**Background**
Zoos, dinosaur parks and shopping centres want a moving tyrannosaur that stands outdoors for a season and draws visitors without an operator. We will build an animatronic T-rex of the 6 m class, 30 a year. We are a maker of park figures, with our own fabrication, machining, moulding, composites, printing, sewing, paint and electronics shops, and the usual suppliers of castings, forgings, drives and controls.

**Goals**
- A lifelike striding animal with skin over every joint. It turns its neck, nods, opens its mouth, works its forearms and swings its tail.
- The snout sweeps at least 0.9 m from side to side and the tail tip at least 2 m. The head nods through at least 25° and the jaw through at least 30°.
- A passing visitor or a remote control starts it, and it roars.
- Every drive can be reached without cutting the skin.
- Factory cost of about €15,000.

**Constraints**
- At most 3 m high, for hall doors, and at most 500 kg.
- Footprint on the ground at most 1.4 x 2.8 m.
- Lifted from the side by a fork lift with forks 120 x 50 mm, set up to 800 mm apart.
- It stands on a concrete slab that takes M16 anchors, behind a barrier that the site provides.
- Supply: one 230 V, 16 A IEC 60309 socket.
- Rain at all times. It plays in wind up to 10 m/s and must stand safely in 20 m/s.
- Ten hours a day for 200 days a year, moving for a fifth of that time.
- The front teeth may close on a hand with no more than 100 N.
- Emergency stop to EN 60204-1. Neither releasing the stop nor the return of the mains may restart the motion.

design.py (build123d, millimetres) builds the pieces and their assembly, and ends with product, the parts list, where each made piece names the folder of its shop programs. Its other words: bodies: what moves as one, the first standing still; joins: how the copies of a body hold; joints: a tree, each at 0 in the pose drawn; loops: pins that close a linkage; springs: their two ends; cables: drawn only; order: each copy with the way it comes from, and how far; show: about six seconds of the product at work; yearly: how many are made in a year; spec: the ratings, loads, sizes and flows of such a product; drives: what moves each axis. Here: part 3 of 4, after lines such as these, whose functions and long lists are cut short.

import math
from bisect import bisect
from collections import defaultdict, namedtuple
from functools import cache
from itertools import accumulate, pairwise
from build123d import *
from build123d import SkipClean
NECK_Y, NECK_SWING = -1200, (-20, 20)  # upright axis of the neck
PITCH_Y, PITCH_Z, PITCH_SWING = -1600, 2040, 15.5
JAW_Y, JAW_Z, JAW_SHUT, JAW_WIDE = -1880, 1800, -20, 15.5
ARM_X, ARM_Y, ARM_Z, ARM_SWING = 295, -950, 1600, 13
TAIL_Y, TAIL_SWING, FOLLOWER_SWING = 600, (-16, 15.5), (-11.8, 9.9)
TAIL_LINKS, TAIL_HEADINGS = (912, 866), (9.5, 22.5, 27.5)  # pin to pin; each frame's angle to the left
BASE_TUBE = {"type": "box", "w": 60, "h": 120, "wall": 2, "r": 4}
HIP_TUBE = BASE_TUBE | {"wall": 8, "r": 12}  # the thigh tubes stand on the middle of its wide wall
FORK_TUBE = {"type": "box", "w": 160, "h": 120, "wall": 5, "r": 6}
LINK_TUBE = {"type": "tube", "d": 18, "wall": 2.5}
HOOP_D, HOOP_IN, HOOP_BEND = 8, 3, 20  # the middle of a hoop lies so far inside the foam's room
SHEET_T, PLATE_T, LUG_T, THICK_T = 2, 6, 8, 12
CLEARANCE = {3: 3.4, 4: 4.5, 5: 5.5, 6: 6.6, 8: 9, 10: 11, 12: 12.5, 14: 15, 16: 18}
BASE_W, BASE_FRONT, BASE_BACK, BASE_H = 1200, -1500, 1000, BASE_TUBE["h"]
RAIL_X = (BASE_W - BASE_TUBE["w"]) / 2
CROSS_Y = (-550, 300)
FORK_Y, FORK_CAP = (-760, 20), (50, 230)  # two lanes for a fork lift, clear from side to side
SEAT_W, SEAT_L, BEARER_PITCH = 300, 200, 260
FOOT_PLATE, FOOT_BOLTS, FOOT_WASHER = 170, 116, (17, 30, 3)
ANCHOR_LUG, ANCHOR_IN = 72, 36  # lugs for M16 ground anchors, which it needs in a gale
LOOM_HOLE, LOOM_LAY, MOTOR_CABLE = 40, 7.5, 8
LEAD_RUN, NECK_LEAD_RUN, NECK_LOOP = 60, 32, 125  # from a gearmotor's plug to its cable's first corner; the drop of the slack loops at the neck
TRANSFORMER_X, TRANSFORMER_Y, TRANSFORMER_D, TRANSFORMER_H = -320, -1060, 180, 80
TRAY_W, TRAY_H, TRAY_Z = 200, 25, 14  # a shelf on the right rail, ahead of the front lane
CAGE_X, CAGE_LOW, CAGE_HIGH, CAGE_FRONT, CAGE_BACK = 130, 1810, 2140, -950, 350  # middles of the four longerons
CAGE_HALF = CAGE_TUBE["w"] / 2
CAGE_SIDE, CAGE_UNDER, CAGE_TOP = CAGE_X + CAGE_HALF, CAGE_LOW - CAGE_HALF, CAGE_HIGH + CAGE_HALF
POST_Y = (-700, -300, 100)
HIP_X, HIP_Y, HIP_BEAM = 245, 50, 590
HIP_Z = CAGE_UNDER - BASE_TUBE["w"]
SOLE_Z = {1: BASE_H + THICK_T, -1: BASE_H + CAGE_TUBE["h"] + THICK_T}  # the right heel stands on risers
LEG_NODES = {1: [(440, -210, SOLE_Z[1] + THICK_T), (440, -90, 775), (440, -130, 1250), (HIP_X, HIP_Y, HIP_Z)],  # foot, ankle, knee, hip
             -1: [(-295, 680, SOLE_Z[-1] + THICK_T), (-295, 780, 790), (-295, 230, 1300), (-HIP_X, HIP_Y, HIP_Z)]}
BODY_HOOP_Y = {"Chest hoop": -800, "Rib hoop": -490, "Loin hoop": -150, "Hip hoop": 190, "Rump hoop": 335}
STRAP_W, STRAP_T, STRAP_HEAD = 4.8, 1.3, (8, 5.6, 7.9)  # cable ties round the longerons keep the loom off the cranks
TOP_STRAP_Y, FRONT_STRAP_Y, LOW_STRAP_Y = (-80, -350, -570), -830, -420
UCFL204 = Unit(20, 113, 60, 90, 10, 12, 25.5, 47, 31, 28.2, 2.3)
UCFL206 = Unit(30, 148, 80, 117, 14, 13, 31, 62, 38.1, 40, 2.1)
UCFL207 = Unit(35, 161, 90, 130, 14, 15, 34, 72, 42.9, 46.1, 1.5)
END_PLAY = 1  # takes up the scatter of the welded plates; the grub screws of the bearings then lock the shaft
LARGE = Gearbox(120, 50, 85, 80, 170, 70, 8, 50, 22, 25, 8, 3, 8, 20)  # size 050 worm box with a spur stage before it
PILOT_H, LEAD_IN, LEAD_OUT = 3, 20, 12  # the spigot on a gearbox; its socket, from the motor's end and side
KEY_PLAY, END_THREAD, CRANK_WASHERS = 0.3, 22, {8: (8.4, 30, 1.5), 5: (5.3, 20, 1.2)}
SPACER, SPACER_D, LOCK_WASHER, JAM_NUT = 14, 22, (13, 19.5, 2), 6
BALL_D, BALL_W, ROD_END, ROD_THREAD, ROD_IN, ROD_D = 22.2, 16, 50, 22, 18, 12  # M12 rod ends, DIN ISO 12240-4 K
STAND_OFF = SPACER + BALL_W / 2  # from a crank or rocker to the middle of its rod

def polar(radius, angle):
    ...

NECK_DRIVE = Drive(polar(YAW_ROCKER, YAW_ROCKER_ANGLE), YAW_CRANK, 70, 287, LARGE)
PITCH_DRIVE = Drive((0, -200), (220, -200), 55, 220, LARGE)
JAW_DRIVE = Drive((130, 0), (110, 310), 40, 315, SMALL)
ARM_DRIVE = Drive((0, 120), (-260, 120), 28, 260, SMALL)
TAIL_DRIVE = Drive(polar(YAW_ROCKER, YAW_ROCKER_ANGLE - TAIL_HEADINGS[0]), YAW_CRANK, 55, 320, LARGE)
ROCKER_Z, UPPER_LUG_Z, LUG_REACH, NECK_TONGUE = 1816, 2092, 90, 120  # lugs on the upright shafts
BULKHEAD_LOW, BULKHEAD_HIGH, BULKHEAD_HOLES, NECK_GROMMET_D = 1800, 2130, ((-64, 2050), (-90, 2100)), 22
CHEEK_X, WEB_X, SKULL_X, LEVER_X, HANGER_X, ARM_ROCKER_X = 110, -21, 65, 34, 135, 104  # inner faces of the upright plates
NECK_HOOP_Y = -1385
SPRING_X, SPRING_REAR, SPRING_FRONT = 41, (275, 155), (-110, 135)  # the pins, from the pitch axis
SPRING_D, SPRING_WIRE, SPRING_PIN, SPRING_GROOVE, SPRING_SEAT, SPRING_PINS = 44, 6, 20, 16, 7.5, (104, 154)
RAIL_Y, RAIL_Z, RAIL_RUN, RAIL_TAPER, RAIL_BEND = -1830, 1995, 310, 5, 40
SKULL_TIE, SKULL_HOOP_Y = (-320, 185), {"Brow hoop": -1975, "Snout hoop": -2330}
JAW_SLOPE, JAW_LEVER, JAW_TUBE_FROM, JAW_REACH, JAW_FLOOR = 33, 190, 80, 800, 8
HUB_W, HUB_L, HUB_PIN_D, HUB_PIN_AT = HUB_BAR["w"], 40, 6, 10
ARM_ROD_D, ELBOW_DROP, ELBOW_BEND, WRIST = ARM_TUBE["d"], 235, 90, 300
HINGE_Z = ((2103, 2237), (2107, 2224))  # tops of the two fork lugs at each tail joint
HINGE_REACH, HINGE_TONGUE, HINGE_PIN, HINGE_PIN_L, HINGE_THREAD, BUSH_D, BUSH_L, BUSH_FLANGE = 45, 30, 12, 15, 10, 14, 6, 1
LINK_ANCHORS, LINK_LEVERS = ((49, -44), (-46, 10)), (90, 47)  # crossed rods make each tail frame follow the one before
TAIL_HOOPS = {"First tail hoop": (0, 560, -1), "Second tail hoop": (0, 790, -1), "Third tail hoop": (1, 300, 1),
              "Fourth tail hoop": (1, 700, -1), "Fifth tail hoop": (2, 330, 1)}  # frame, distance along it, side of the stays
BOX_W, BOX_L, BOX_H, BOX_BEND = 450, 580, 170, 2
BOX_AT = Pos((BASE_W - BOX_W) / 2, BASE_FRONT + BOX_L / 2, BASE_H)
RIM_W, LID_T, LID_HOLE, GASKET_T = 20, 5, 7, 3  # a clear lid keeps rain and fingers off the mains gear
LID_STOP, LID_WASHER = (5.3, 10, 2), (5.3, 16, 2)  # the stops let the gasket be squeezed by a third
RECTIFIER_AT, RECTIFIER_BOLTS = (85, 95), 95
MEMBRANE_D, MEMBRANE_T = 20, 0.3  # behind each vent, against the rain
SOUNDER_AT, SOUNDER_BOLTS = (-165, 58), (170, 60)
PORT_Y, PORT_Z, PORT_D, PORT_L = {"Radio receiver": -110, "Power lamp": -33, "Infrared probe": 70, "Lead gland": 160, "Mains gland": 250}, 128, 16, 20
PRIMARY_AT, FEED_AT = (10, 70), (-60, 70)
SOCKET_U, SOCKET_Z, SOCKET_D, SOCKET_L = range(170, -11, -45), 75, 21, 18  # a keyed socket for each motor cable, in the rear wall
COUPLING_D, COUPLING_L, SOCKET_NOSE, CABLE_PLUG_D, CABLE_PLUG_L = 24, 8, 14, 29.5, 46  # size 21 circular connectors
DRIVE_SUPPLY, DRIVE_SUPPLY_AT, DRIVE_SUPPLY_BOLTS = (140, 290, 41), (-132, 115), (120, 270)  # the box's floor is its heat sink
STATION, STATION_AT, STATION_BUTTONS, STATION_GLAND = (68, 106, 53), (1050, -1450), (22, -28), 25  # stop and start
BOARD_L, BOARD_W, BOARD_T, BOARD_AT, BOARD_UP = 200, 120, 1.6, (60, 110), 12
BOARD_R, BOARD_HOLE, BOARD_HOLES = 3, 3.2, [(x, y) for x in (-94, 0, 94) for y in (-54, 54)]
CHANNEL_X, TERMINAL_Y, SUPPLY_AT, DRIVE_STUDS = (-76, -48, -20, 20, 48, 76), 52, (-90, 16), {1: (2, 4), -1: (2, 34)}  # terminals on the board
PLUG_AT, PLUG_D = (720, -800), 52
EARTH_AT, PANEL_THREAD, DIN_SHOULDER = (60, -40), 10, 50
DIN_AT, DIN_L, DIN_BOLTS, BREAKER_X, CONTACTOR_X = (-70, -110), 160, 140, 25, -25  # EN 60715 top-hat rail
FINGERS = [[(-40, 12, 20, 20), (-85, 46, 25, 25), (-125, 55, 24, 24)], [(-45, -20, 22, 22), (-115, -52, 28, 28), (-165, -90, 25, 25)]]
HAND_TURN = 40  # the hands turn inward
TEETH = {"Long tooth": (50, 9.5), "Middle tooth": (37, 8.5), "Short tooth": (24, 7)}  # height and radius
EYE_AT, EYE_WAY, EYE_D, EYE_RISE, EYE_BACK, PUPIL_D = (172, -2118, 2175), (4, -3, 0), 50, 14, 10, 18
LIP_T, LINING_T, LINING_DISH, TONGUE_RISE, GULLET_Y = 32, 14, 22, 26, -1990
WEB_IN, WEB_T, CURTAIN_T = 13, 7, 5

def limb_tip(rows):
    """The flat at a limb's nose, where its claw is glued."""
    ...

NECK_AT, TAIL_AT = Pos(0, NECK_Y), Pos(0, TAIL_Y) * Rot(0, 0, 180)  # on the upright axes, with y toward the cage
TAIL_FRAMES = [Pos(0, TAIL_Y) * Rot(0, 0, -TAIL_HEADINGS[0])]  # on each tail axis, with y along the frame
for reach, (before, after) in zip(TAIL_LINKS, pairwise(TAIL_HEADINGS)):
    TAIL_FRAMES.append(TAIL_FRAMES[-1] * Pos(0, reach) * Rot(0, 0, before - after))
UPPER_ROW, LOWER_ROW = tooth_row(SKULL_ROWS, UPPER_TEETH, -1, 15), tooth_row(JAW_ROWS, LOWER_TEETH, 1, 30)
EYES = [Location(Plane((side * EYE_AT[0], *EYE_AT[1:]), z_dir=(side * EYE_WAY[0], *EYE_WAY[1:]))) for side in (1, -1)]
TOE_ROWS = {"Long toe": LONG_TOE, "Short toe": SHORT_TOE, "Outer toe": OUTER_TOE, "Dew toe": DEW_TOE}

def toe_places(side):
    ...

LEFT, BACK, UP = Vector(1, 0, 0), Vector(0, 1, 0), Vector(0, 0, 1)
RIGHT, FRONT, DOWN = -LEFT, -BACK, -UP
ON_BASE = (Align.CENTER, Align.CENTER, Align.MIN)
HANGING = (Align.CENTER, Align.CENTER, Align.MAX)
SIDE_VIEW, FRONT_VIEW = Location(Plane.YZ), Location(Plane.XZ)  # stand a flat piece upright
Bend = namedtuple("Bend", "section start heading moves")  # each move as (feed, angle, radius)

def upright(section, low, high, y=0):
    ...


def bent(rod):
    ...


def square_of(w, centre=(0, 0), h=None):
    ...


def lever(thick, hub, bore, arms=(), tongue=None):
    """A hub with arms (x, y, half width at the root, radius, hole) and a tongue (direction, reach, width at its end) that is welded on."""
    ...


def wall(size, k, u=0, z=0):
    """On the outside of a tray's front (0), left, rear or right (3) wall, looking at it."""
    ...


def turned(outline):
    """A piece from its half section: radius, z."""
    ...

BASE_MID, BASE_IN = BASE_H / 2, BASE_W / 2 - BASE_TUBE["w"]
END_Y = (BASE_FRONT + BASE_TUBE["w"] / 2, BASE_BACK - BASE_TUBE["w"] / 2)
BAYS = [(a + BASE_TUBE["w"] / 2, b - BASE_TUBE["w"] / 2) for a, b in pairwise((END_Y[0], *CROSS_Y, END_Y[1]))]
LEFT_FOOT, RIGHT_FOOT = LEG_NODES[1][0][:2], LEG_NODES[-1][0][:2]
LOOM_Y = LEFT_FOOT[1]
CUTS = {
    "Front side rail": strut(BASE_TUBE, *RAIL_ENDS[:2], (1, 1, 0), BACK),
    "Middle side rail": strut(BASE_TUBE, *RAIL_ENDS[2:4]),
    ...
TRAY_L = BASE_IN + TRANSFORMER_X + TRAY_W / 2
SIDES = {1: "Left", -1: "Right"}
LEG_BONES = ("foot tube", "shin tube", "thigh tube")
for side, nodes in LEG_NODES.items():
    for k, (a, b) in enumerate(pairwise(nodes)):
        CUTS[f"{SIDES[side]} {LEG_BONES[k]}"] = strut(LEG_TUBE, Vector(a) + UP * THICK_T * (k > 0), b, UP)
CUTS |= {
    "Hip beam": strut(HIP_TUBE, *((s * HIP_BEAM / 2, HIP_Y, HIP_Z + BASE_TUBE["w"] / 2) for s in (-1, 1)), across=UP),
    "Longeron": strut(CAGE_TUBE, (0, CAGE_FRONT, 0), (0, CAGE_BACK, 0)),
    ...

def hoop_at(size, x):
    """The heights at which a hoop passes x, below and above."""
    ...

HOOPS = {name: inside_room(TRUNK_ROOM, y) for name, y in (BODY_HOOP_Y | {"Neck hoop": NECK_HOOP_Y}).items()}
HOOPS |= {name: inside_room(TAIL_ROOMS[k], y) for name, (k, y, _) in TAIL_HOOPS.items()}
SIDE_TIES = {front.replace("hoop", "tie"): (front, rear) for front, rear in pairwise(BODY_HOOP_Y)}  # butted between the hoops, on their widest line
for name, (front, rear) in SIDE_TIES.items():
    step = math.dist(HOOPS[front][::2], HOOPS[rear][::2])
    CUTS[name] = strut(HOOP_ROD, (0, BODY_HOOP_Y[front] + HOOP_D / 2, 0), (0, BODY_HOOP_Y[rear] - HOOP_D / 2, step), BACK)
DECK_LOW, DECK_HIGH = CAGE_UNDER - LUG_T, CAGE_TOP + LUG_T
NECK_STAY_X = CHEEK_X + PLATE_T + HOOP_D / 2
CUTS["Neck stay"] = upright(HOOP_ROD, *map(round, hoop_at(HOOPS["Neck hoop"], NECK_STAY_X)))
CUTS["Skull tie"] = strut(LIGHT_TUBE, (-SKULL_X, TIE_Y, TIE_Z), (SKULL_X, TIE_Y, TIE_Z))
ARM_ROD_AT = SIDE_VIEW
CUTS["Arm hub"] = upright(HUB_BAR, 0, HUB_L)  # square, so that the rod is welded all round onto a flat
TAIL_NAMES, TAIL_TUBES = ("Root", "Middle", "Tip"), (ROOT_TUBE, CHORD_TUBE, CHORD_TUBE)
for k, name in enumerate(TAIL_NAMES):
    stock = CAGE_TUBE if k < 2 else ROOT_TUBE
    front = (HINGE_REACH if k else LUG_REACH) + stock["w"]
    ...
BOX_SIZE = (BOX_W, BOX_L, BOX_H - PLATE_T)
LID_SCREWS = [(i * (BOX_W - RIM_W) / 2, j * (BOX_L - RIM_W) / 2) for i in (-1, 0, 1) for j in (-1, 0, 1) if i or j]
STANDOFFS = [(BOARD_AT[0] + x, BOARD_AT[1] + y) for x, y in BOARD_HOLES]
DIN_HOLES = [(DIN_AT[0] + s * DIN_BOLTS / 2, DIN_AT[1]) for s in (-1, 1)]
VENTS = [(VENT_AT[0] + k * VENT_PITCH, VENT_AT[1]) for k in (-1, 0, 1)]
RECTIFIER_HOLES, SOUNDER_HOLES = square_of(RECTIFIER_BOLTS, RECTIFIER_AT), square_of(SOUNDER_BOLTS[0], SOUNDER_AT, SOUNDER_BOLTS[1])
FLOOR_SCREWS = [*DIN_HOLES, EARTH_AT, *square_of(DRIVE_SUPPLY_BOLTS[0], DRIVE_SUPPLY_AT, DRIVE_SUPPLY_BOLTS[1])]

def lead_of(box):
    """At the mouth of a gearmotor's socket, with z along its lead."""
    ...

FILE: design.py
def make_head_spring():
    """From pin to pin along x. Each pulls with 160 to 570 N, 600 MPa in its hooks at most; the pair gives 100 N m against the head's 150."""
    span, coil = math.dist(SPRING_FRONT, SPRING_REAR), (SPRING_D - SPRING_WIRE) / 2
    eye = coil - (SPRING_WIRE + SPRING_GROOVE) / 2
    with BuildPart() as spring:
        with Locations(Pos(span / 2, 0) * Rot(0, 90, 0)):
            Cylinder(SPRING_D / 2, span - 2 * (eye + coil) + 2)
            Cylinder(SPRING_D / 2 - SPRING_WIRE, span, mode=Mode.SUBTRACT)
        for x, s in ((eye, 1), (span - eye, -1)):
            with Locations((x + s * (coil + 1), 0)):
                Box(SPRING_WIRE + 2, 2 * coil, SPRING_WIRE + 1)
            add(bent(Bend({"d": SPRING_WIRE}, (x + s * coil, 0), 90, [(0, s * 250, coil)])))
    return spring.part


def make_tail_bush():
    r = HINGE_PIN / 2 + 0.03
    return turned([(r, 0), (10, 0), (10, BUSH_FLANGE), (BUSH_D / 2, BUSH_FLANGE), (BUSH_D / 2, BUSH_L), (r, BUSH_L)])


def make_shoulder_screw():
    top = HINGE_PIN_L + 8
    with BuildPart() as screw:
        add(turned([(0, -16), (HINGE_THREAD / 2, -16), (HINGE_THREAD / 2, 0), (HINGE_PIN / 2, 0), (HINGE_PIN / 2, HINGE_PIN_L), (9, HINGE_PIN_L), (9, top), (0, top)]))
        with BuildSketch(Plane.XY.offset(top)):
            RegularPolygon(3, 6, major_radius=False)
        extrude(amount=-5, mode=Mode.SUBTRACT)
    return screw.part


def make_transformer():
    """Cast in resin all over, with a hole for the bolt."""
    with BuildPart() as toroid:
        Cylinder(TRANSFORMER_D / 2, TRANSFORMER_H, align=ON_BASE)
        fillet(toroid.edges().filter_by(GeomType.CIRCLE), 18)
        Hole(CLEARANCE[8] / 2)
    return toroid.part


def make_rectifier():
    """A bridge and two capacitors on a finned sink, whose back lies on z = 0."""
    with BuildPart() as unit:
        Box(110, 110, 35, align=HANGING)
        with Locations(*((x, 0, -35) for x in (-38, -28, 28, 38))):
            Box(6, 110, 44, mode=Mode.SUBTRACT)
        with Locations((0, 38, -35)):
            Box(32, 32, 12, align=HANGING)
        with Locations((0, 0, -35), (0, -37, -35)):
            Cylinder(17.5, 50, align=HANGING)
        with Locations(*square_of(RECTIFIER_BOLTS)):
            Cylinder(2, 2 * PANEL_THREAD, mode=Mode.SUBTRACT)
    return unit.part


def make_drive_supply():
    with BuildPart() as unit:
        Box(*DRIVE_SUPPLY, align=ON_BASE)
        fillet(unit.edges().filter_by(Axis.Y).group_by(Axis.Z)[-1], 3)
        with GridLocations(*DRIVE_SUPPLY_BOLTS, 2, 2):
            Cylinder(2, 2 * PANEL_THREAD, mode=Mode.SUBTRACT)
    return unit.part


def make_speaker():
    with BuildPart() as unit:
        Box(SOUNDER_BOLTS[0] + 24, SOUNDER_BOLTS[1] + 30, 50, align=ON_BASE)
        fillet(unit.edges().filter_by(Axis.X).group_by(Axis.Z)[-1], 14)
        with Locations((0, 0, 50)), GridLocations(0, 10, 1, 5):  # grille
            Box(130, 4, 6, mode=Mode.SUBTRACT)
        with GridLocations(*SOUNDER_BOLTS, 2, 2):
            Cylinder(2, 2 * PANEL_THREAD, mode=Mode.SUBTRACT)
    return unit.part


def panel_part(d, deep, head):
    """A threaded body that goes through a panel on z = 0, and the half section of its head."""
    return turned([(0, -deep), (d / 2, -deep), (d / 2, 0), *head, (0, head[-1][1])])


def make_lamp():
    return panel_part(PORT_D, PORT_L, [(13, 0), (13, 4), (10, 4), (10, 9), (8, 13)])


def make_receiver():
    return panel_part(PORT_D, PORT_L, [(16, 0), (16, 22), (12, 26), (4, 26), (3, 45)])


def make_probe():
    return panel_part(PORT_D, PORT_L, [(19, 0), (19, 28), (13, 28), (11, 35), (6, 40)])


def make_gland():
    with BuildPart() as gland:
        add(panel_part(PORT_D, 8, [(7.6, 0), (7.6, 5.5), (10.6, 5.5), (10.6, 19), (7.6, 25)]))
        with BuildSketch():
            RegularPolygon(9.5, 6, major_radius=False)
        extrude(amount=3.5)
        Hole(4.2)
    return gland.part


def make_loom_gland():
    """It carries the weight of the five cables in the leg."""
    with BuildPart() as gland:
        add(panel_part(LOOM_HOLE, 15, [(20, 0), (20, 10), (23, 10), (23, 28), (17, 36)]))
        with BuildSketch():
            RegularPolygon(23, 6, major_radius=False)
        extrude(amount=6)
        Hole(LOOM_LAY + MOTOR_CABLE / 2 + 1)
    return gland.part


def make_cable_tie():
    """Closed round a longeron along z, and round one or two cables on its +y face."""
    with BuildPart() as tie:
        with BuildSketch():
            for more, mode in ((STRAP_T, Mode.ADD), (0, Mode.SUBTRACT)):
                with BuildSketch(mode=mode):
                    r = MOTOR_CABLE / 2
                    side = [(CAGE_HALF - r, r - CAGE_HALF), (CAGE_HALF - r, CAGE_HALF - r), (r, CAGE_HALF + r)]
                    Polygon(*side, *((-x, y) for x, y in side[::-1]), align=None)
                    offset(amount=r + more)
        extrude(amount=STRAP_W / 2, both=True)
        with Locations((0, -CAGE_HALF - STRAP_HEAD[1] / 2)):
            Box(*STRAP_HEAD)
    return tie.part


def make_motor_socket():
    return panel_part(SOCKET_D, SOCKET_L, [(14, 0), (14, 3), (COUPLING_D / 2, 3), (COUPLING_D / 2, SOCKET_NOSE)])


def make_motor_plug():
    """Its face lies on z = 0, and its ring nut reaches over the socket."""
    r, nut = COUPLING_D / 2, CABLE_PLUG_D / 2
    return turned([(0, 0), (r, 0), (r, -COUPLING_L), (nut, -COUPLING_L), (nut, 8), (r, 8), (r, 30), (10, 32), (10, CABLE_PLUG_L - 4), (7, CABLE_PLUG_L), (0, CABLE_PLUG_L)])


def make_vent_membrane():
    with BuildPart() as membrane:
        Cylinder(MEMBRANE_D / 2, MEMBRANE_T, align=ON_BASE)
    return membrane.part


def make_stop_station():
    """It hangs on the site's barrier, 1100 high and outside the reach of head and tail."""
    with BuildPart() as station:
        Box(*STATION, align=ON_BASE)
        fillet(station.edges().filter_by(Axis.Z), 6)
        with Locations(Pos(0, STATION[1] / 2, STATION[2] / 2) * Rot(-90, 0, 0)):
            Cylinder(11, STATION_GLAND, align=ON_BASE)
    return station.part


def make_stop_button():
    return turned([(0, 0), (14.75, 0), (14.75, 11), (9, 11), (9, 20), (20, 22), (20, 33), (14, 39), (0, 39)])


def make_start_button():
    return turned([(0, 0), (14.75, 0), (14.75, 11), (11.5, 11), (11.5, 10), (0, 10)])


def grommet(hole, panel):
    r = hole / 2
    return turned([(r - 4, -panel - 3), (r - 1, -panel - 3), (r + 1.5, -panel - 1), (r + 1.5, -panel), (r, -panel), (r, 0), (r + 3, 0), (r + 3, 3), (r - 4, 3)])


def make_grommet():
    return grommet(LOOM_HOLE, BASE_TUBE["wall"])


def make_hip_grommet():
    return grommet(LOOM_HOLE, HIP_TUBE["wall"])


def make_neck_grommet():
    return grommet(NECK_GROMMET_D, PLATE_T)


def make_din_rail():
    half = [(13.5, 0), (13.5, 6.5), (17.5, 6.5), (17.5, 7.5), (12.5, 7.5), (12.5, 1)]
    with BuildPart() as rail:
        with BuildSketch(Plane.YZ):
            Polygon(*half, *((-y, z) for y, z in half[::-1]), align=None)
        extrude(amount=DIN_L / 2, both=True)
        with GridLocations(DIN_BOLTS, 0, 2, 1):
            Hole(CLEARANCE[4] / 2)
    return rail.part


def make_din_module(wide, toggle):
    """DIN 43880 housing, whose clip grips the rail's edges."""
    half = [(17.5, 7.5), (17.5, 6.5), (17, 6.5), (17.6, 2), (42, 2), (42, DIN_SHOULDER), (22.5, DIN_SHOULDER), (22.5, 72)]
    with BuildPart() as module:
        with BuildSketch(Plane.YZ):
            Polygon(*half, *((-y, z) for y, z in half[::-1]), align=None)
        extrude(amount=wide / 2, both=True)
        with Locations((0, 5, 72)):
            Box(wide - 8, 10, 2 * toggle)
    return module.part


def make_mains_plug():
    """IEC 60309, 16 A."""
    return turned([(0, 0), (7, 0), (9, 25), (18, 35), (22, 80), (PLUG_D / 2, 82), (PLUG_D / 2, 88), (22, 88), (22, 124), (19, 124), (19, 92), (0, 92)])


def make_earth_tag():
    return lever(0.8, 4.5, 4.3, [(14, 0, 2.5, 2.5, 0)])


# ---------------------------------------------------------------- where each copy stands, and the order of assembly
PLACES, BODIES, JOINS = defaultdict(list), defaultdict(list), []
JOINTS, LOOPS, MOTORS, LEADS, STUDS = [], [], {}, {}, {}
FLIP = Rot(180, 0, 0)
LINK_SLEEVES = {"tail middle rod": "Middle link tube", "tail tip rod": "Tip link tube"}  # clamped over the long rods against buckling


def numbers(vector):
    return [round(v, 4) + 0.0 for v in vector]


def along(at, x=0, y=0, z=0):
    """A move given in the axes of a place."""
    return (at * Pos(x, y, z)).position - at.position


def join(kind, copies, others):
    JOINS.extend([a, b, kind] for a in copies for b in others)


class Bench:
    """Steps that build a group, whose copies belong to one body unless they say otherwise."""

    def __init__(self, name, body):
        self.name, self.body, self.steps = name, body, []

    def step(self, copies, moves):
        way = {"path": [numbers(m) for m in moves]} if len(moves) > 1 else {"from": numbers(moves[0].normalized()), "travel": round(moves[0].length)} if moves else {}
        self.steps.append({"put": copies, **way})

    def put(self, piece, places, *moves, body=None, inner=None, **joins):
        """Fits copies, which come in by the moves, told from their place outward. inner: the moving part of a bought unit, and its body."""
        copies = []
        for name, owner in [(piece, body or self.body)] + [inner] * bool(inner):
            for at in places if isinstance(places, list) else [places]:
                PLACES[name].append(at * CUTS[name].at if name in CUTS else at)
                copies.append(f"{name}-{len(PLACES[name])}")
                BODIES[owner].append(copies[-1])
        self.step(copies, moves)
        for kind, others in joins.items():
            join(kind, copies, others)
        return copies

    def take(self, group, *moves):
        self.steps.append({"group": group.name, "steps": group.steps})
        self.step(["@" + group.name], moves)

    def screw(self, piece, places, travel, *moves, **more):
        """Fits copies along their own z."""
        return self.put(piece, places, along(places[0] if isinstance(places, list) else places, z=travel), *moves, **more)

    def strap(self, places, member):
        """Cable ties, each closed round the member where it sits."""
        self.put("Cable tie", places, tie=[member])
        self.steps[-1]["in_place"] = "tied"

    def hoop(self, name, at, stay, seats, *moves):
        """A hoop on upright stays. seats: x of each pair of stays, and what the lower and the upper one is welded to."""
        hoop = self.put(name, at * Pos(0, 0, HOOPS[name][2]) * FRONT_VIEW, *moves)
        for x, lower, upper in seats:
            low, high = hoop_at(HOOPS[name], x)
            for s, z, seat in ((1, low - HOOP_IN, lower), (-1, high + HOOP_IN - CUTS[stay].length, upper)):
                self.put(stay, at * Pos(x, s * HOOP_D, z), along(at, math.copysign(400, x), 0, 200), weld=hoop + seat)
        return hoop


def hinge(name, on, moves, at, **more):
    JOINTS.append({"name": name, "type": "hinge", "on": on, "moves": moves, "at": numbers(at.position), "axis": numbers(along(at, z=1)), **more})


def fit_bearings(name, unit, faces, thick, on, moves):
    for at in faces:
        figure.screw(f"{name} bearing", at, 220, body=on, inner=(f"{name} bearing ring", moves))
        holes = [at * Pos(s * unit.bolts / 2, 0) for s in (-1, 1)]
        for s, hole in zip((-1, 1), holes):
            figure.put(f"Lock nut M{unit.bolt}", hole * Pos(0, 0, -thick) * FLIP, 100 * DOWN if unit is UCFL204 else along(at, 100 * s), body=on)
        figure.screw(f"Bearing bolt M{unit.bolt}", [h * Pos(0, 0, unit.flange) for h in holes], 60, body=on)


def fit_rod(name, start, end, on, to, *moves):
    """Two rod ends on a threaded rod, whose balls stand at start and end and belong to the bodies on and to."""
    span = end.position - start.position
    at = Location(Plane(start.position, x_dir=span, z_dir=along(start, z=1)))
    ends = [at, at * Pos(span.length, 0) * Rot(0, 0, 180)]
    long = 5 * round((span.length - 2 * (ROD_END - ROD_IN)) / 5)
    STUDS[stud := "Jaw gas spring" if to == "jaw" else f"Threaded rod {long}"] = long
    rod = Bench(name, name)
    rod.put(stud, at * Pos((span.length + long) / 2, 0) * Rot(0, 90, 0))
    if name in LINK_SLEEVES:
        clear = ROD_END + 3 * JAM_NUT
        CUTS[LINK_SLEEVES[name]] = upright(LINK_TUBE, clear, far := round(span.length) - clear)
        rod.put(LINK_SLEEVES[name], at * SIDE_VIEW, along(at, long))
        for x, way in ((clear - JAM_NUT, -50), (far, 50)):
            rod.put("Jam nut", at * Pos(x, 0) * SIDE_VIEW, along(at, way))
    for eye, owner in zip(ends, (on, to)):
        rod.put("Jam nut", eye * Pos(ROD_END, 0) * SIDE_VIEW, along(eye, -40))
        rod.put("Rod end", eye, along(eye, -40), inner=("Rod end ball", owner))
    figure.take(rod, *moves)
    hinge(name, on, name, start)
    LOOPS.append({"between": [name, to], "at": numbers(end.position), "axis": numbers(along(start, z=1))})


def fit_pin(ball, thick, body, way):
    """Bolts a rod end's ball to the plate that lies under it."""
    figure.put("Rod spacer", ball * Pos(0, 0, -STAND_OFF), way, body=body)
    figure.put("Lock nut M12", ball * Pos(0, 0, BALL_W / 2), way, body=body)
    figure.screw("Rocker bolt" if thick < THICK_T else "Lever bolt", ball * Pos(0, 0, -STAND_OFF - thick) * FLIP, 60, body=body)


def fit_motor(name, drive, face, turn, thick, on, piece, moves=(), bolt_moves=(), plug_moves=()):
    """A gearmotor with its crank. face: on the joint's axis, in the plane of the motor's face."""
    box, size, body = drive.box, "Large" if drive.box is LARGE else "Small", f"{name} crank"
    gap, centre = Vector(drive.pin) - Vector(drive.centre), face * Pos(*drive.centre)
    angle = math.atan2(gap.Y, gap.X) + math.acos((gap.length ** 2 + drive.throw ** 2 - drive.rod ** 2) / (2 * gap.length * drive.throw))
    case, output = centre * Rot(0, 0, turn), centre * Rot(0, 0, math.degrees(angle))
    MOTORS[name] = figure.put(f"{size} gearmotor", case, *moves or [along(face, z=-60)], body=on, inner=(f"{size} gearmotor output", body))
    PLACES[f"{size} gearmotor output"][-1] = output
    LEADS[name] = on, case * lead_of(box) * Pos(0, 0, CABLE_PLUG_L)
    figure.screw(f"Bolt M{box.bolt}", [centre * Pos(*p, thick) for p in square_of(box.bolts)], 30, *bolt_moves, body=on)
    figure.screw("Motor plug", case * lead_of(box), 25, *plug_moves, body=on)
    top = output * Pos(0, 0, box.collar + box.hub)
    figure.screw(piece, output * Pos(0, 0, box.collar), 30, body=body)
    figure.screw(f"Crank washer M{box.screw}", top, 20, body=body)
    figure.screw(f"Bolt M{box.screw}", top * Pos(0, 0, CRANK_WASHERS[box.screw][2]), 30, body=body)
    hinge(body, on, body, centre)
    return top * Pos(drive.throw, 0, STAND_OFF), face * Pos(*drive.pin, box.collar + box.hub + STAND_OFF)


def fit_linkage(name, start, end, thick, body, way):
    figure.screw("Rod spacer", start * Pos(0, 0, -STAND_OFF), 20, body=f"{name} crank")
    fit_rod(f"{name} rod", start, end, f"{name} crank", body, way)
    figure.screw("Lock washer", start * Pos(0, 0, BALL_W / 2), 10, way, body=f"{name} crank")
    figure.screw("Crank bolt", start * Pos(0, 0, BALL_W / 2 + LOCK_WASHER[2]), 46, way, body=f"{name} crank")
    fit_pin(end, thick, body, way)


HERE = Pos()
PITCH_AT, JAW_AT = Pos(0, PITCH_Y, PITCH_Z) * SIDE_VIEW, Pos(0, JAW_Y, JAW_Z) * SIDE_VIEW  # z along the axis, to the left
ARM_AT = Pos(0, ARM_Y, ARM_Z) * Rot(0, 0, 180) * SIDE_VIEW  # z to the right
TAIL_BODIES = [f"tail {name.lower()}" for name in TAIL_NAMES]
YAW_MID = Pos(0, 0, (DECK_LOW + DECK_HIGH) / 2)
hinge("neck yaw", "frame", "neck", NECK_AT * YAW_MID, range=list(NECK_SWING), flexes="Neck sleeve-1")
hinge("head pitch", "neck", "head", PITCH_AT, range=[-PITCH_SWING, PITCH_SWING], flexes="Nape sleeve-1")
hinge("jaw", "head", "jaw", JAW_AT, range=[JAW_SHUT, JAW_WIDE], flexes="Throat-1")
hinge("arms", "frame", "arms", ARM_AT, range=[-ARM_SWING, ARM_SWING])
hinge("tail yaw", "frame", "tail root", TAIL_AT * YAW_MID, range=list(TAIL_SWING), flexes="Tail root sleeve-1")
for k in (1, 2):
    hinge(TAIL_BODIES[k], TAIL_BODIES[k - 1], TAIL_BODIES[k], TAIL_FRAMES[k] * Pos(0, 0, sum(HINGE_Z[k - 1]) / 2), range=list(FOLLOWER_SWING),
          flexes=f"{TAIL_BODIES[k].capitalize()} sleeve-1")

# The base is MIG welded on a flat table.
figure = Bench("figure", "frame")
BASE_CENTRE = Pos(0, sum(END_Y) / 2, BASE_MID)
crosses = figure.put("Cross member", [Pos(0, y) for y in CROSS_Y])
rails = {}
for side, turn in ((1, HERE), (-1, BASE_CENTRE * Rot(0, 180, 0) * BASE_CENTRE.inverse())):
    middle = figure.put("Middle side rail", turn, 200 * UP, weld=crosses[:1])
    pockets = figure.put("Fork pocket", [turn * Pos(0, y) for y in FORK_Y], 200 * UP, weld=middle)
    rails[side] = figure.put("Front side rail", turn, 200 * UP, weld=pockets[:1]) + middle + figure.put("Rear side rail", turn, 200 * UP, weld=pockets[1:] + crosses[1:])
    for k, y in enumerate(FORK_Y):
        figure.put("Pocket cap", Pos(side * RAIL_X, y, BASE_H), 50 * UP, weld=rails[side][k:k + 2])
ends = [figure.put("End rail", BASE_CENTRE * Rot(0, 0, 90 * k) * BASE_CENTRE.inverse(), 200 * UP, weld=[rails[1][k], rails[-1][k]])[0] for k in (0, 2)]
FRONT_LUG_Y = {1: FORK_Y[0] - FORK_TUBE["w"] / 2 - ANCHOR_LUG, -1: BAYS[0][0]}  # the left one lies behind the control box, open to the drill
for side in SIDES:
    figure.put("Anchor lug", Pos(side * BASE_IN, FRONT_LUG_Y[side]) * Rot(0, 0, 45 + 45 * side), 200 * UP, weld=rails[side][:1] + ends[:side < 0])
    figure.put("Anchor lug", Pos(side * BASE_IN, BAYS[2][1]) * Rot(0, 0, 225 - 45 * side), 200 * UP, weld=[rails[side][2], ends[1]])
BEARER_AT = Pos(LEFT_FOOT[0] - BEARER_PITCH / 2, 0)  # the rear lane runs through this bearer by a pocket like those in the rails
bearer = [figure.put(name, BEARER_AT, 200 * UP, weld=[cross])[0] for name, cross in zip(("Left bearer", "Bearer stub"), crosses)]
figure.put("Fork pocket", BEARER_AT * Pos(-RAIL_X, FORK_Y[1]), 200 * UP, weld=bearer)
figure.put("Pocket cap", BEARER_AT * Pos(0, FORK_Y[1], BASE_H), 50 * UP, weld=bearer)
seats = {1: [rails[1][1], bearer[0]], -1: []}
for at in (Pos(RIGHT_FOOT[0] + s * BEARER_PITCH / 2, 0) for s in (1, -1)):
    seats[-1] += figure.put("Riser", at, 60 * UP, weld=figure.put("Right bearer", at, 200 * UP, weld=crosses[1:] + ends[1:]))
for side, nodes in LEG_NODES.items():
    figure.put("Seat plate", Pos(*nodes[0][:2], SOLE_Z[side] - THICK_T), 60 * UP, weld=seats[side])
figure.put("Transformer tray", Pos(TRAY_L / 2 - BASE_IN, TRANSFORMER_Y, TRAY_Z), 200 * UP, weld=rails[-1][:1])
box = figure.put("Control box", BOX_AT, 60 * UP, weld=[rails[1][0], ends[0]])
figure.put("Box rim", BOX_AT * Pos(0, 0, BOX_SIZE[2]), 60 * UP, weld=box)

# Legs, cage and hoops are one weldment, which is bolted to the base.
skeleton = Bench("skeleton", "frame")
beam = skeleton.put("Hip beam", HERE)
for side, nodes in LEG_NODES.items():
    above = beam
    for k in (2, 1, 0):
        tube = skeleton.put(f"{SIDES[side]} {LEG_BONES[k]}", HERE, 100 * DOWN, weld=above)
        above = skeleton.put(("Foot plate", "Joint disc", "Knee disc")[k], Pos(*nodes[k]) * Pos(0, 0, 0 if k else -THICK_T), 100 * DOWN, weld=tube)
lower = skeleton.put("Longeron", [Pos(s * CAGE_X, 0, CAGE_LOW) for s in SIDES], 100 * UP, weld=beam)
skeleton.put("Cage rung", [Pos(0, y, CAGE_LOW) for y in POST_Y[:2]], 100 * UP, weld=lower)
decks = skeleton.put("Lower deck", [at * Pos(0, 0, DECK_LOW) for at in (NECK_AT, TAIL_AT)], 50 * DOWN, weld=lower)
skeleton.put("Arm hanger", [ARM_AT * Pos(0, 0, z) for z in (-HANGER_X - PLATE_T, HANGER_X)], 100 * DOWN, weld=decks[:1])
upper = []
for side, longeron in zip(SIDES, lower):
    web = skeleton.put("Cage post", [Pos(side * CAGE_X, y) for y in POST_Y], 100 * UP, weld=[longeron])
    web = web + skeleton.put("Cage brace", [Pos(side * CAGE_X, (a + b) / 2) for a, b in pairwise(POST_Y)], 350 * UP, weld=[longeron])
    upper += skeleton.put("Longeron", Pos(side * CAGE_X, 0, CAGE_HIGH), 100 * UP, weld=web)
skeleton.put("Cage rung", [Pos(0, y, CAGE_HIGH) for y in POST_Y], 100 * UP, weld=upper)
skeleton.put("Upper deck", [at * Pos(0, 0, CAGE_TOP) for at in (NECK_AT, TAIL_AT)], 50 * UP, weld=upper)
body_hoops = []  # the rods are MIG welded where they meet or cross
for name, y in sorted(BODY_HOOP_Y.items(), key=lambda hoop: abs(hoop[1])):
    stays = [(s * (CAGE_SIDE + HOOP_D / 2), [a], [b]) for s, a, b in zip(SIDES, lower, upper)]
    body_hoops += skeleton.hoop(name, Pos(0, y), "Long stay", stays, 1200 * (FRONT if y < 0 else BACK))
skeleton.put("Back stringer", SIDE_VIEW, 150 * DOWN, 1700 * FRONT, weld=body_hoops)

for name, pair in SIDE_TIES.items():
    for side in SIDES:
        start, end = (Vector(side * HOOPS[hoop][0], 0, HOOPS[hoop][2]) for hoop in pair)
        skeleton.put(name, Location(Plane(start, x_dir=BACK.cross(end - start), z_dir=end - start)), 200 * side * LEFT, weld=[f"{hoop}-1" for hoop in pair])
figure.take(skeleton, 300 * UP)
feet = [Pos(*p, nodes[0][2]) for nodes in LEG_NODES.values() for p in square_of(FOOT_BOLTS, nodes[0])]
figure.screw("Foot washer", feet, 20)
figure.screw("Foot bolt", [at * Pos(0, 0, FOOT_WASHER[2]) for at in feet], 60)
for way, row in ((FRONT, feet[::2]), (BACK, feet[1::2])):
    figure.screw("Lock nut M16", [at * Pos(0, 0, -2 * THICK_T) * FLIP for at in row], 30, 100 * way)
for s in SIDES:
    figure.screw("Grommet", BEARER_AT * Pos(s * BASE_TUBE["w"] / 2, LOOM_Y, BASE_MID) * Rot(0, 90 * s, 0), 20)
figure.screw("Hip grommet", Pos(HIP_X, HIP_Y, HIP_Z + HIP_TUBE["wall"]), 15, 100 * LEFT)
figure.screw("Loom gland", Pos(HIP_X, HIP_Y, CAGE_UNDER), 60)
figure.screw("Loom gland nut", Pos(HIP_X, HIP_Y, CAGE_UNDER - HIP_TUBE["wall"]) * FLIP, 15, 100 * LEFT)

# Arm shaft and its drive.
arm_shaft = Bench("arm shaft", "arms")
axle = arm_shaft.put("Arm shaft", ARM_AT)
arm_shaft.put("Arm rocker", ARM_AT * Pos(0, 0, -ARM_ROCKER_X - PLATE_T), 250 * LEFT, weld=axle)
figure.take(arm_shaft, 250 * DOWN)
fit_bearings("Small", UCFL204, [ARM_AT * turn * Pos(0, 0, HANGER_X + PLATE_T) for turn in (Rot(0, 0, 180), FLIP)], PLATE_T, "frame", "arms")
fit_linkage("arm", *fit_motor("arm", ARM_DRIVE, ARM_AT * Pos(0, 0, -HANGER_X - PLATE_T), 90, PLATE_T, "frame", "Arm crank"), PLATE_T, "arms", 80 * DOWN)


def yaw_spindle(bench, at, kind):
    """An upright shaft, which stands on its lower bearing, with the two lugs that carry the neck yoke or the tail."""
    axle = bench.put("Yaw shaft", at * YAW_MID * Pos(0, 0, -END_PLAY / 2))
    return bench.put(f"{kind} rocker", at * Pos(0, 0, ROCKER_Z), 120 * DOWN, weld=axle) + bench.put(f"{kind} lug", at * Pos(0, 0, UPPER_LUG_Z), 150 * UP, weld=axle)


def fit_yaw(name, bench, at, drive, turn, piece, *moves):
    figure.take(bench, along(at, y=-300))
    fit_bearings("Yaw", UCFL207, [at * Pos(0, 0, DECK_LOW) * Rot(0, 180, 0), at * Pos(0, 0, DECK_HIGH)], LUG_T, "frame", bench.body)
    pins = fit_motor(name, drive, at * Pos(0, 0, DECK_LOW), turn, LUG_T, "frame", piece, moves, [along(at, 0, -150, 100), along(at, -500)])
    fit_linkage(name, *pins, LUG_T, bench.body, along(at, 40, -60))


# Neck yoke.
yoke = Bench("neck yoke", "neck")
bulkhead = yoke.put("Bulkhead", Pos(0, NECK_Y - LUG_REACH, PITCH_Z) * FRONT_VIEW, 50 * FRONT, weld=yaw_spindle(yoke, NECK_AT, "Neck"))
web = yoke.put("Motor web", PITCH_AT * Pos(0, 0, WEB_X), 50 * FRONT, weld=bulkhead)
yoke.put("Rear spring pin", PITCH_AT * Pos(*SPRING_REAR), 100 * LEFT, weld=web)
cheeks = yoke.put("Yoke cheek", [PITCH_AT * Pos(0, 0, z) for z in (CHEEK_X, -CHEEK_X - PLATE_T)], 200 * FRONT, weld=bulkhead)
stays = [yoke.put("Neck stay", Pos(s * NECK_STAY_X, NECK_HOOP_Y + HOOP_D), 50 * s * LEFT, weld=[cheek])[0] for s, cheek in zip(SIDES, cheeks)]
neck_hoop = yoke.put("Neck hoop", Pos(0, NECK_HOOP_Y, HOOPS["Neck hoop"][2]) * FRONT_VIEW, 350 * FRONT, weld=stays)
fit_yaw("neck", yoke, NECK_AT, NECK_DRIVE, 0, "Neck crank", 60 * DOWN, 120 * BACK, 450 * DOWN)
figure.screw("Neck grommet", [Pos(x, NECK_Y - LUG_REACH - PLATE_T, z) * FRONT_VIEW for x, z in BULKHEAD_HOLES], 400, body="neck")
pitch_pins = fit_motor("head", PITCH_DRIVE, PITCH_AT * Pos(0, 0, WEB_X), 0, PLATE_T, "neck", "Middle crank", [(PILOT_H + 0.5) * RIGHT, 400 * FRONT],
                       plug_moves=[300 * UP + 50 * RIGHT])

# Skull frame, with the springs that carry most of the head's weight.
skull = Bench("skull frame", "head")
axle = skull.put("Pitch shaft", PITCH_AT)
right_plate = skull.put("Skull plate", PITCH_AT * Pos(0, 0, -SKULL_X - PLATE_T), 120 * RIGHT, weld=axle)
tie = skull.put("Skull tie", HERE, 100 * UP, weld=right_plate)
plates = right_plate + skull.put("Skull plate", PITCH_AT * Pos(0, 0, SKULL_X), 120 * LEFT, weld=axle + tie)
skull.put("Front spring pin", PITCH_AT * Pos(*SPRING_FRONT), 200 * LEFT, weld=plates)
rail = skull.put("Skull rail", Pos(0, RAIL_Y, RAIL_Z), 200 * FRONT, weld=plates)
skull_hoops = [skull.put(name, Pos(0, y) * FRONT_VIEW, 800 * FRONT, weld=rail)[0] for name, y in SKULL_HOOP_Y.items()]
skull.put("Crest rod", SIDE_VIEW, 300 * FRONT + 60 * UP, weld=rail + tie + skull_hoops[1:])
figure.take(skull, 300 * FRONT)
fit_bearings("Pitch", UCFL206, [PITCH_AT * turn * Pos(0, 0, CHEEK_X + PLATE_T) * Rot(0, 0, 90) for turn in (HERE, FLIP)], PLATE_T, "neck", "head")
fit_linkage("head", pitch_pins[0], pitch_pins[1] * FLIP, PLATE_T, "head", 130 * DOWN + 60 * FRONT)
SPRING_ENDS = [[(PITCH_AT * Pos(*pin, s * SPRING_X)).position for pin in (SPRING_FRONT, SPRING_REAR)] for s in SIDES]
springs = figure.put("Head spring", [Location(Plane(a, x_dir=b - a, z_dir=LEFT)) for a, b in SPRING_ENDS], 25 * UP, body="neck")

# Jaw frame.
jaw = Bench("jaw frame", "jaw")
axle = jaw.put("Jaw shaft", JAW_AT)
levers = [jaw.put("Jaw lever", JAW_AT * Pos(0, 0, z), math.copysign(100, z) * LEFT, weld=axle)[0] for z in (LEVER_X, -LEVER_X - PLATE_T)]
jaw_bow = jaw.put("Jaw bow", Pos(0, JAW_Y, JAW_Z) * Rot(JAW_SLOPE, 0, 0), 200 * FRONT, weld=levers)
figure.take(jaw, 150 * DOWN)
fit_bearings("Small", UCFL204, [JAW_AT * turn * Pos(0, 0, SKULL_X + PLATE_T) for turn in (HERE, Rot(0, 180, 0))], PLATE_T, "head", "jaw")
fit_linkage("jaw", *fit_motor("jaw", JAW_DRIVE, JAW_AT * Pos(0, 0, -SKULL_X - PLATE_T), 90, PLATE_T, "head", "Jaw crank"), PLATE_T, "jaw", 60 * DOWN)

# Tail: three frames, each hung on the one before by two shoulder screws. Each pair of lugs is welded on a spacer block, then tapped or reamed in line.
ANCHORS = [("frame", LUG_T, TAIL_AT * Pos(*LINK_ANCHORS[0], CAGE_TOP - STAND_OFF) * FLIP),
           ("tail root", THICK_T, TAIL_FRAMES[0] * Pos(0, TAIL_LINKS[0]) * Pos(*LINK_ANCHORS[1], HINGE_Z[0][1] - THICK_T - STAND_OFF) * FLIP)]
tail_hoops = []
for k, (name, at) in enumerate(zip(TAIL_NAMES, TAIL_FRAMES)):
    frame = Bench(f"{TAIL_BODIES[k]} frame", TAIL_BODIES[k])
    if k:
        post = frame.put(f"{name} front post", at)
        pivots = [at * Pos(0, 0, z) for z in HINGE_Z[k - 1]]
        kinds = ("Middle lever lug", "Bush lug") if k == 1 else ("Bush lug", "Tip lever lug")
        lugs = [frame.put(kind, p * Pos(0, 0, BUSH_FLANGE), along(at, y=-50), weld=post) for kind, p in zip(kinds, pivots)]
    else:
        post = frame.put(f"{name} front post", at, along(at, y=50), weld=yaw_spindle(frame, at * Rot(0, 0, 180), "Yaw"))
    chords = [frame.put(piece, at, along(at, y=50), weld=post) for piece in ([f"{name} lower chord", f"{name} upper chord"] if k < 2 else ["Tip spine"])]
    if k < 2:
        post = frame.put(f"{name} rear post", at, along(at, y=50), weld=chords[0] + chords[1])
        for kind, z in zip(("Fork lug", "Fork lug" if k else "Anchor fork lug"), HINGE_Z[k]):
            frame.put(kind, at * Pos(0, TAIL_LINKS[k], z - THICK_T), along(at, y=50), weld=post)
    tail_hoops.append([frame.hoop(hoop, at * Pos(0, y), "Short stay", [(side * (TAIL_TUBES[k]["d" if k else "w"] + HOOP_D) / 2, chords[0], chords[-1])], along(at, 0, 800, 230 * (k == 2)))[0]
                       for hoop, (owner, y, side) in TAIL_HOOPS.items() if owner == k])
    if k:
        for lug, pivot in zip(lugs, pivots):
            frame.put("Tail bush", pivot, 20 * DOWN, press=lug)
            frame.put("Tail bush", pivot * Pos(0, 0, THICK_T + 2 * BUSH_FLANGE) * FLIP, 20 * UP, press=lug)
        on, thick, anchor = ANCHORS[k - 1]
        ball = at * Pos(LINK_LEVERS[k - 1], 0, anchor.position.Z) * (FLIP if k == 2 else HERE)
        fit_rod(f"{frame.body} rod", anchor, ball, on, frame.body, (ball.position - anchor.position) * 1.1)
        fit_pin(anchor, thick, on, 300 * RIGHT)
        figure.take(frame, along(at, y=100))
        figure.screw("Shoulder screw", pivots, 35, body=TAIL_BODIES[k - 1])
        fit_pin(ball, THICK_T, frame.body, 100 * LEFT)
    else:
        fit_yaw("tail", frame, TAIL_AT, TAIL_DRIVE, 180, "Middle crank", 100 * DOWN, 600 * BACK)

# Transformer and control box.
TRANSFORMER_AT = Pos(TRANSFORMER_X, TRANSFORMER_Y, TRAY_Z + SHEET_T)
FLOOR = BOX_AT * Pos(0, 0, SHEET_T)
BOARD = FLOOR * Pos(*BOARD_AT, BOARD_UP)
INSIDE = Pos(0, 0, -SHEET_T)
PORTS = {name: BOX_AT * wall(BOX_SIZE, 1, u, PORT_Z) for name, u in PORT_Y.items()}
PRIMARY, FEED = (BOX_AT * wall(BOX_SIZE, 3, *p) for p in (PRIMARY_AT, FEED_AT))
SOCKETS = [BOX_AT * wall(BOX_SIZE, 2, u, SOCKET_Z) for u in SOCKET_U]
POWER, PENDANT = FLOOR * Pos(*DRIVE_SUPPLY_AT), Pos(*STATION_AT)
RECTIFIER, SPEAKER = BOX_AT * wall(BOX_SIZE, 0, *RECTIFIER_AT) * INSIDE, BOX_AT * wall(BOX_SIZE, 1, *SOUNDER_AT)
BREAKER, CONTACTOR = (FLOOR * Pos(*DIN_AT) * Pos(x, 0) for x in (BREAKER_X, CONTACTOR_X))
EARTH = FLOOR * Pos(*EARTH_AT)
figure.screw("Transformer", TRANSFORMER_AT, 150)
figure.screw("Transformer disc", TRANSFORMER_AT * Pos(0, 0, TRANSFORMER_H), 60)
figure.screw("Transformer bolt", TRANSFORMER_AT * INSIDE * FLIP, 140)
figure.screw("Lock nut M8", TRANSFORMER_AT * Pos(0, 0, TRANSFORMER_H + SHEET_T), 60)
figure.screw("Standoff", [FLOOR * Pos(*p) for p in STANDOFFS], 200)
figure.screw("Board screw", [BOX_AT * Pos(*p) * FLIP for p in STANDOFFS], 20)
figure.screw("Control board", BOARD, 200)
figure.screw("Board screw", [BOARD * Pos(*p, BOARD_T) for p in BOARD_HOLES], 200)
din_rail = figure.screw("DIN rail", FLOOR * Pos(*DIN_AT), 200)
figure.screw("Drive supply", POWER, 200)
figure.screw("Panel screw", [BOX_AT * Pos(*p) * FLIP for p in FLOOR_SCREWS], 20)
figure.screw("Earth tag", EARTH, 200)  # on a spot that is masked from the paint
figure.screw("Nut M4", [EARTH * Pos(0, 0, 0.8), *(FLOOR * Pos(*p, 1) for p in DIN_HOLES)], 200)
figure.screw("Breaker", BREAKER, 200, snap=din_rail)
figure.screw("Contactor", CONTACTOR, 200, snap=din_rail)
for k, piece, at, holes in ((0, "Rectifier", RECTIFIER, RECTIFIER_HOLES), (1, "Speaker", SPEAKER, SOUNDER_HOLES)):
    figure.put(piece, at, 25 * (LEFT if k else BACK), 200 * UP)
    figure.screw("Panel screw", [BOX_AT * wall(BOX_SIZE, k, *p) * (INSIDE * FLIP if k else HERE) for p in holes], 20)
for piece, at in (*PORTS.items(), ("Mains gland", PRIMARY), ("Lead gland", FEED)):  # these and the sockets have sealing rings, which are not drawn
    figure.screw(piece, at, 60)
    figure.screw("Panel nut", at * INSIDE * FLIP, 50, 150 * UP)
figure.screw("Vent membrane", [BOX_AT * wall(BOX_SIZE, 0, *p) * INSIDE * FLIP for p in VENTS], 40, 150 * UP, glue=box)
figure.screw("Motor socket", SOCKETS, 60)
figure.screw("Socket nut", [at * INSIDE * FLIP for at in SOCKETS], 40, 150 * UP)
figure.screw("Motor plug", [at * Pos(0, 0, SOCKET_NOSE) for at in SOCKETS], 25)
TOP_STRAPS = [Pos(-CAGE_X, y, CAGE_HIGH) * FRONT_VIEW for y in TOP_STRAP_Y]  # z forward along the longeron, y toward the cables
FRONT_STRAP = Pos(-CAGE_X, FRONT_STRAP_Y, CAGE_HIGH) * Rot(0, 90, 0) * FRONT_VIEW
LOW_STRAP = Pos(CAGE_X, LOW_STRAP_Y, CAGE_LOW) * Rot(0, 180, 0) * FRONT_VIEW
figure.strap([*TOP_STRAPS, FRONT_STRAP], upper[1])
figure.strap(LOW_STRAP, lower[0])
station = Bench("stop station", "frame")
station.put("Stop station", PENDANT)
for piece, y in zip(("Stop button", "Start button"), STATION_BUTTONS):
    station.screw(piece, PENDANT * Pos(0, y, STATION[2]), 30)
figure.take(station, 100 * LEFT)
RIM = BOX_AT * Pos(0, 0, BOX_H)
LID = RIM * Pos(0, 0, LID_STOP[2])
figure.screw("Lid gasket", RIM, 30, glue=["Box rim-1"])
figure.screw("Lid stop", [RIM * Pos(*p) for p in LID_SCREWS], 30, glue=["Box rim-1"])
figure.screw("Box lid", LID, 30)
figure.screw("Sealing washer", [LID * Pos(*p, LID_T) for p in LID_SCREWS], 30)
figure.screw("Bolt M5", [LID * Pos(*p, LID_T + LID_WASHER[2]) for p in LID_SCREWS], 30)
figure.put("Mains plug", PLUG := Pos(*PLUG_AT, PLUG_D / 2) * Rot(-90, 0, 0), 100 * LEFT)

# The foam is glued to the hoops and to its neighbours with contact adhesive.
# The five panels are held by glued-on hook-and-loop tape, so that they pull off for service
flanks = []
for side in SIDES:
    flanks = flanks + figure.put(f"{SIDES[side]} flank", HERE, 700 * side * LEFT, glue=body_hoops + flanks)
belly = figure.put("Belly frame", HERE, 200 * DOWN, glue=flanks)
before = flanks
for k, (body, at) in enumerate(zip(TAIL_BODIES, TAIL_FRAMES)):
    before = figure.put(f"{body.capitalize()} sleeve", HERE, along(at, 0, 1100, (60, 100, 315)[k]), body=body, glue=before + tail_hoops[k])
neck = figure.put("Neck sleeve", HERE, 400 * FRONT, body="neck", glue=flanks + neck_hoop)
figure.put("Neck gusset", HERE, 420 * DOWN, body="neck", glue=neck)
nape = figure.put("Nape sleeve", HERE, 400 * FRONT, body="neck", glue=neck)
figure.put("Nape panel", HERE, 350 * DOWN, body="neck", glue=nape)  # the hatch to the head and jaw drives
for side, flank_copy, ankle in zip(SIDES, flanks, ("Joint disc-1", "Joint disc-2")):
    inner = figure.put(f"{SIDES[side]} inner leg", HERE, 150 * side * RIGHT + 200 * DOWN, glue=[flank_copy, ankle])
    outer = figure.put(f"{SIDES[side]} outer leg", HERE, 400 * side * LEFT, glue=[flank_copy, ankle, *inner])
    for name, at in toe_places(side):
        toe = figure.put(name, at, along(at, 0, -100, 60), glue=outer if side * at.position.X > abs(LEG_NODES[side][0][0]) else inner)
        figure.put("Toe claw" if name != "Dew toe" else "Finger claw", at * limb_tip(TOE_ROWS[name]), along(at * limb_tip(TOE_ROWS[name]), y=-30), glue=toe)
    shoulder = Pos(side * ARM_X, ARM_Y, ARM_Z)
    hub_at = ARM_AT * Pos(0, 0, -side * ARM_X)
    bones = Bench(f"{SIDES[side].lower()} arm frame", "arms")
    hub = bones.put("Arm hub", hub_at * Pos(0, 0, -HUB_L / 2))
    rod = bones.put("Arm rod", shoulder * ARM_ROD_AT, 50 * DOWN, weld=hub)
    figure.take(bones, 200 * side * LEFT)
    figure.screw("Hub pin", hub_at * Pos(-HUB_W / 2, 0, HUB_PIN_AT) * Rot(0, 90, 0), -40, body="arms", press=hub)
    inner = figure.put(f"{SIDES[side]} inner arm", shoulder, 150 * DOWN, body="arms", glue=rod)
    outer = figure.put(f"{SIDES[side]} outer arm", shoulder, 150 * side * LEFT, body="arms", glue=rod + inner)
    wrist = shoulder * Pos(0, -WRIST, -ELBOW_DROP) * Rot(0, 0, -side * HAND_TURN)
    palm = figure.put(f"{SIDES[side]} hand", wrist, 60 * FRONT, body="arms", glue=rod + inner + outer)
    for at in (wrist * limb_tip(rows) for rows in FINGERS):
        figure.put("Finger claw", at, along(at, y=-30), body="arms", glue=palm)
head = figure.put("Head", HERE, 600 * UP, body="head", glue=skull_hoops + nape)
palate = figure.put("Palate", HERE, 100 * DOWN, body="head", glue=head)
throat = figure.put("Throat", HERE, 400 * DOWN, body="head", glue=nape)
gusset = figure.put("Throat gusset", HERE, 350 * LEFT, body="head", glue=nape + throat)
chin = figure.put("Lower jaw", HERE, 300 * DOWN, body="jaw", glue=jaw_bow + throat)
figure.put("Gullet curtain", Pos(0, GULLET_Y + CURTAIN_T - 2) * FRONT_VIEW, 50 * FRONT, body="head", glue=palate)
figure.put("Tongue root", HERE, 40 * UP, body="head", glue=throat + gusset)
figure.put("Tongue", HERE, 60 * UP, body="jaw", glue=chin)
for side, lip in zip(SIDES, (gusset, throat)):
    figure.put(f"{SIDES[side]} cheek web", HERE, 100 * side * LEFT, body="head", glue=head + lip)
for row, gum, body, way in ((UPPER_ROW, head, "head", DOWN), (LOWER_ROW, chin, "jaw", UP)):
    for name in TEETH:
        figure.screw(name, [at for kind, at in row if kind == name], 30, body=body, glue=gum)
for at in EYES:
    figure.screw("Pupil", at * Pos(0, 0, EYE_RISE - 1), 20, body="head", glue=figure.screw("Eye", at, 60, body="head", glue=head))
for name, body, surround in (("Belly", "frame", belly), ("Chest", "frame", flanks), *((body.capitalize(), body, [f"{body.capitalize()} sleeve-1"]) for body in TAIL_BODIES[:2])):
    figure.put(f"{name} panel", HERE, 300 * DOWN, body=body, glue=surround)


# ---------------------------------------------------------------- cables
def course(corners, radius):
    """Points and directions along a line of corners, each rounded. A corner is a point on the frame, or (body, point)."""
    corners = [(c[0], Vector(c[1])) if isinstance(c, tuple) and isinstance(c[0], str) else ("frame", Vector(c)) for c in corners]
    ways = [b[1] - a[1] for a, b in pairwise(corners)]
    stops = [(*corners[0], ways[0].normalized())]
    for (body, p), (a, b) in zip(corners[1:], pairwise(ways)):
        back = min(radius * math.tan(math.radians(a.get_angle(b) / 2)) + 3, 0.48 * a.length, 0.48 * b.length)
        stops += [(body, p - a.normalized() * back, a.normalized()), (body, p + b.normalized() * back, b.normalized())]
    return stops + [(*corners[-1], ways[-1].normalized())]


def cable(d, colour, stops):
    return {"d": d, "finish": f"{colour} rubber", "through": [[body, numbers(p), numbers(way)] for body, p, way in stops]}


def spot(at, x=0, y=0, z=0):
    return (at * Pos(x, y, z)).position


def wire(d, colour, *corners):
    return cable(d, colour, course(corners, 6 * d))


def lifted(point, high=0):
    """Over a point, at a height from the rim of the box."""
    return Vector(point.X, point.Y, BASE_H + BOX_H + high)


LOOM_START = Pos(BASE_W / 2 - BOX_W, BASE_FRONT + BOX_L + 135, BASE_H + SOCKET_Z) * SIDE_VIEW
LOOM_LOOP = [(0, -300, BASE_MID), (0, -170, BASE_MID), (45, -160, 230), (200, -170, 235), (195, LOOM_Y, BASE_MID)]  # its slack, between the feet
LOOM_WAY = course([LOOM_START.position, spot(LOOM_START, z=-100), (60, CROSS_Y[0] - 110, BASE_H + 16), (60, CROSS_Y[0] + 110, BASE_H + 16), *LOOM_LOOP,
                   (LEFT_FOOT[0], LOOM_Y, BASE_MID), *LEG_NODES[1], (HIP_X, HIP_Y, CAGE_LOW)], 45)


def motor_cables(k, name, *corners, turn_at=LEAD_RUN):
    """From the board to socket k in the box; and from that socket's plug, in the loom up the left leg and on by the corners, to the plug on a gearmotor. turn_at: its last corner, from that plug."""
    offset, strand = along(LOOM_START, *polar(LOOM_LAY, 72 * k)), []
    for (_, _, before), (body, p, way) in zip(LOOM_WAY[:1] + LOOM_WAY, LOOM_WAY):
        offset -= (before + way) * (offset.dot(way) / (1 + before.dot(way)))
        strand.append((body, p + offset, way))
    terminal, plug = spot(BOARD, CHANNEL_X[k + 1], TERMINAL_Y, BOARD_T), spot(SOCKETS[k], z=SOCKET_NOSE + CABLE_PLUG_L)
    (body, lead), first, last = LEADS[name], strand[0][1], strand[-1][1]
    start = course([plug, (plug.X, first.Y, first.Z), first], 32)
    branch = course([last, last + UP * (70 + 14 * k), *corners, *((body, spot(lead, z=z)) for z in (turn_at, turn_at - LEAD_RUN))], 45)
    return [wire(6, "orange", terminal, lifted(terminal, 9 * k - 70), spot(SOCKETS[k], z=-SOCKET_L - 50), spot(SOCKETS[k], z=-SOCKET_L)),
            cable(MOTOR_CABLE, "black", start[:-1] + strand + branch[1:-1] + [(body, lead.position, along(lead, z=-1))])]
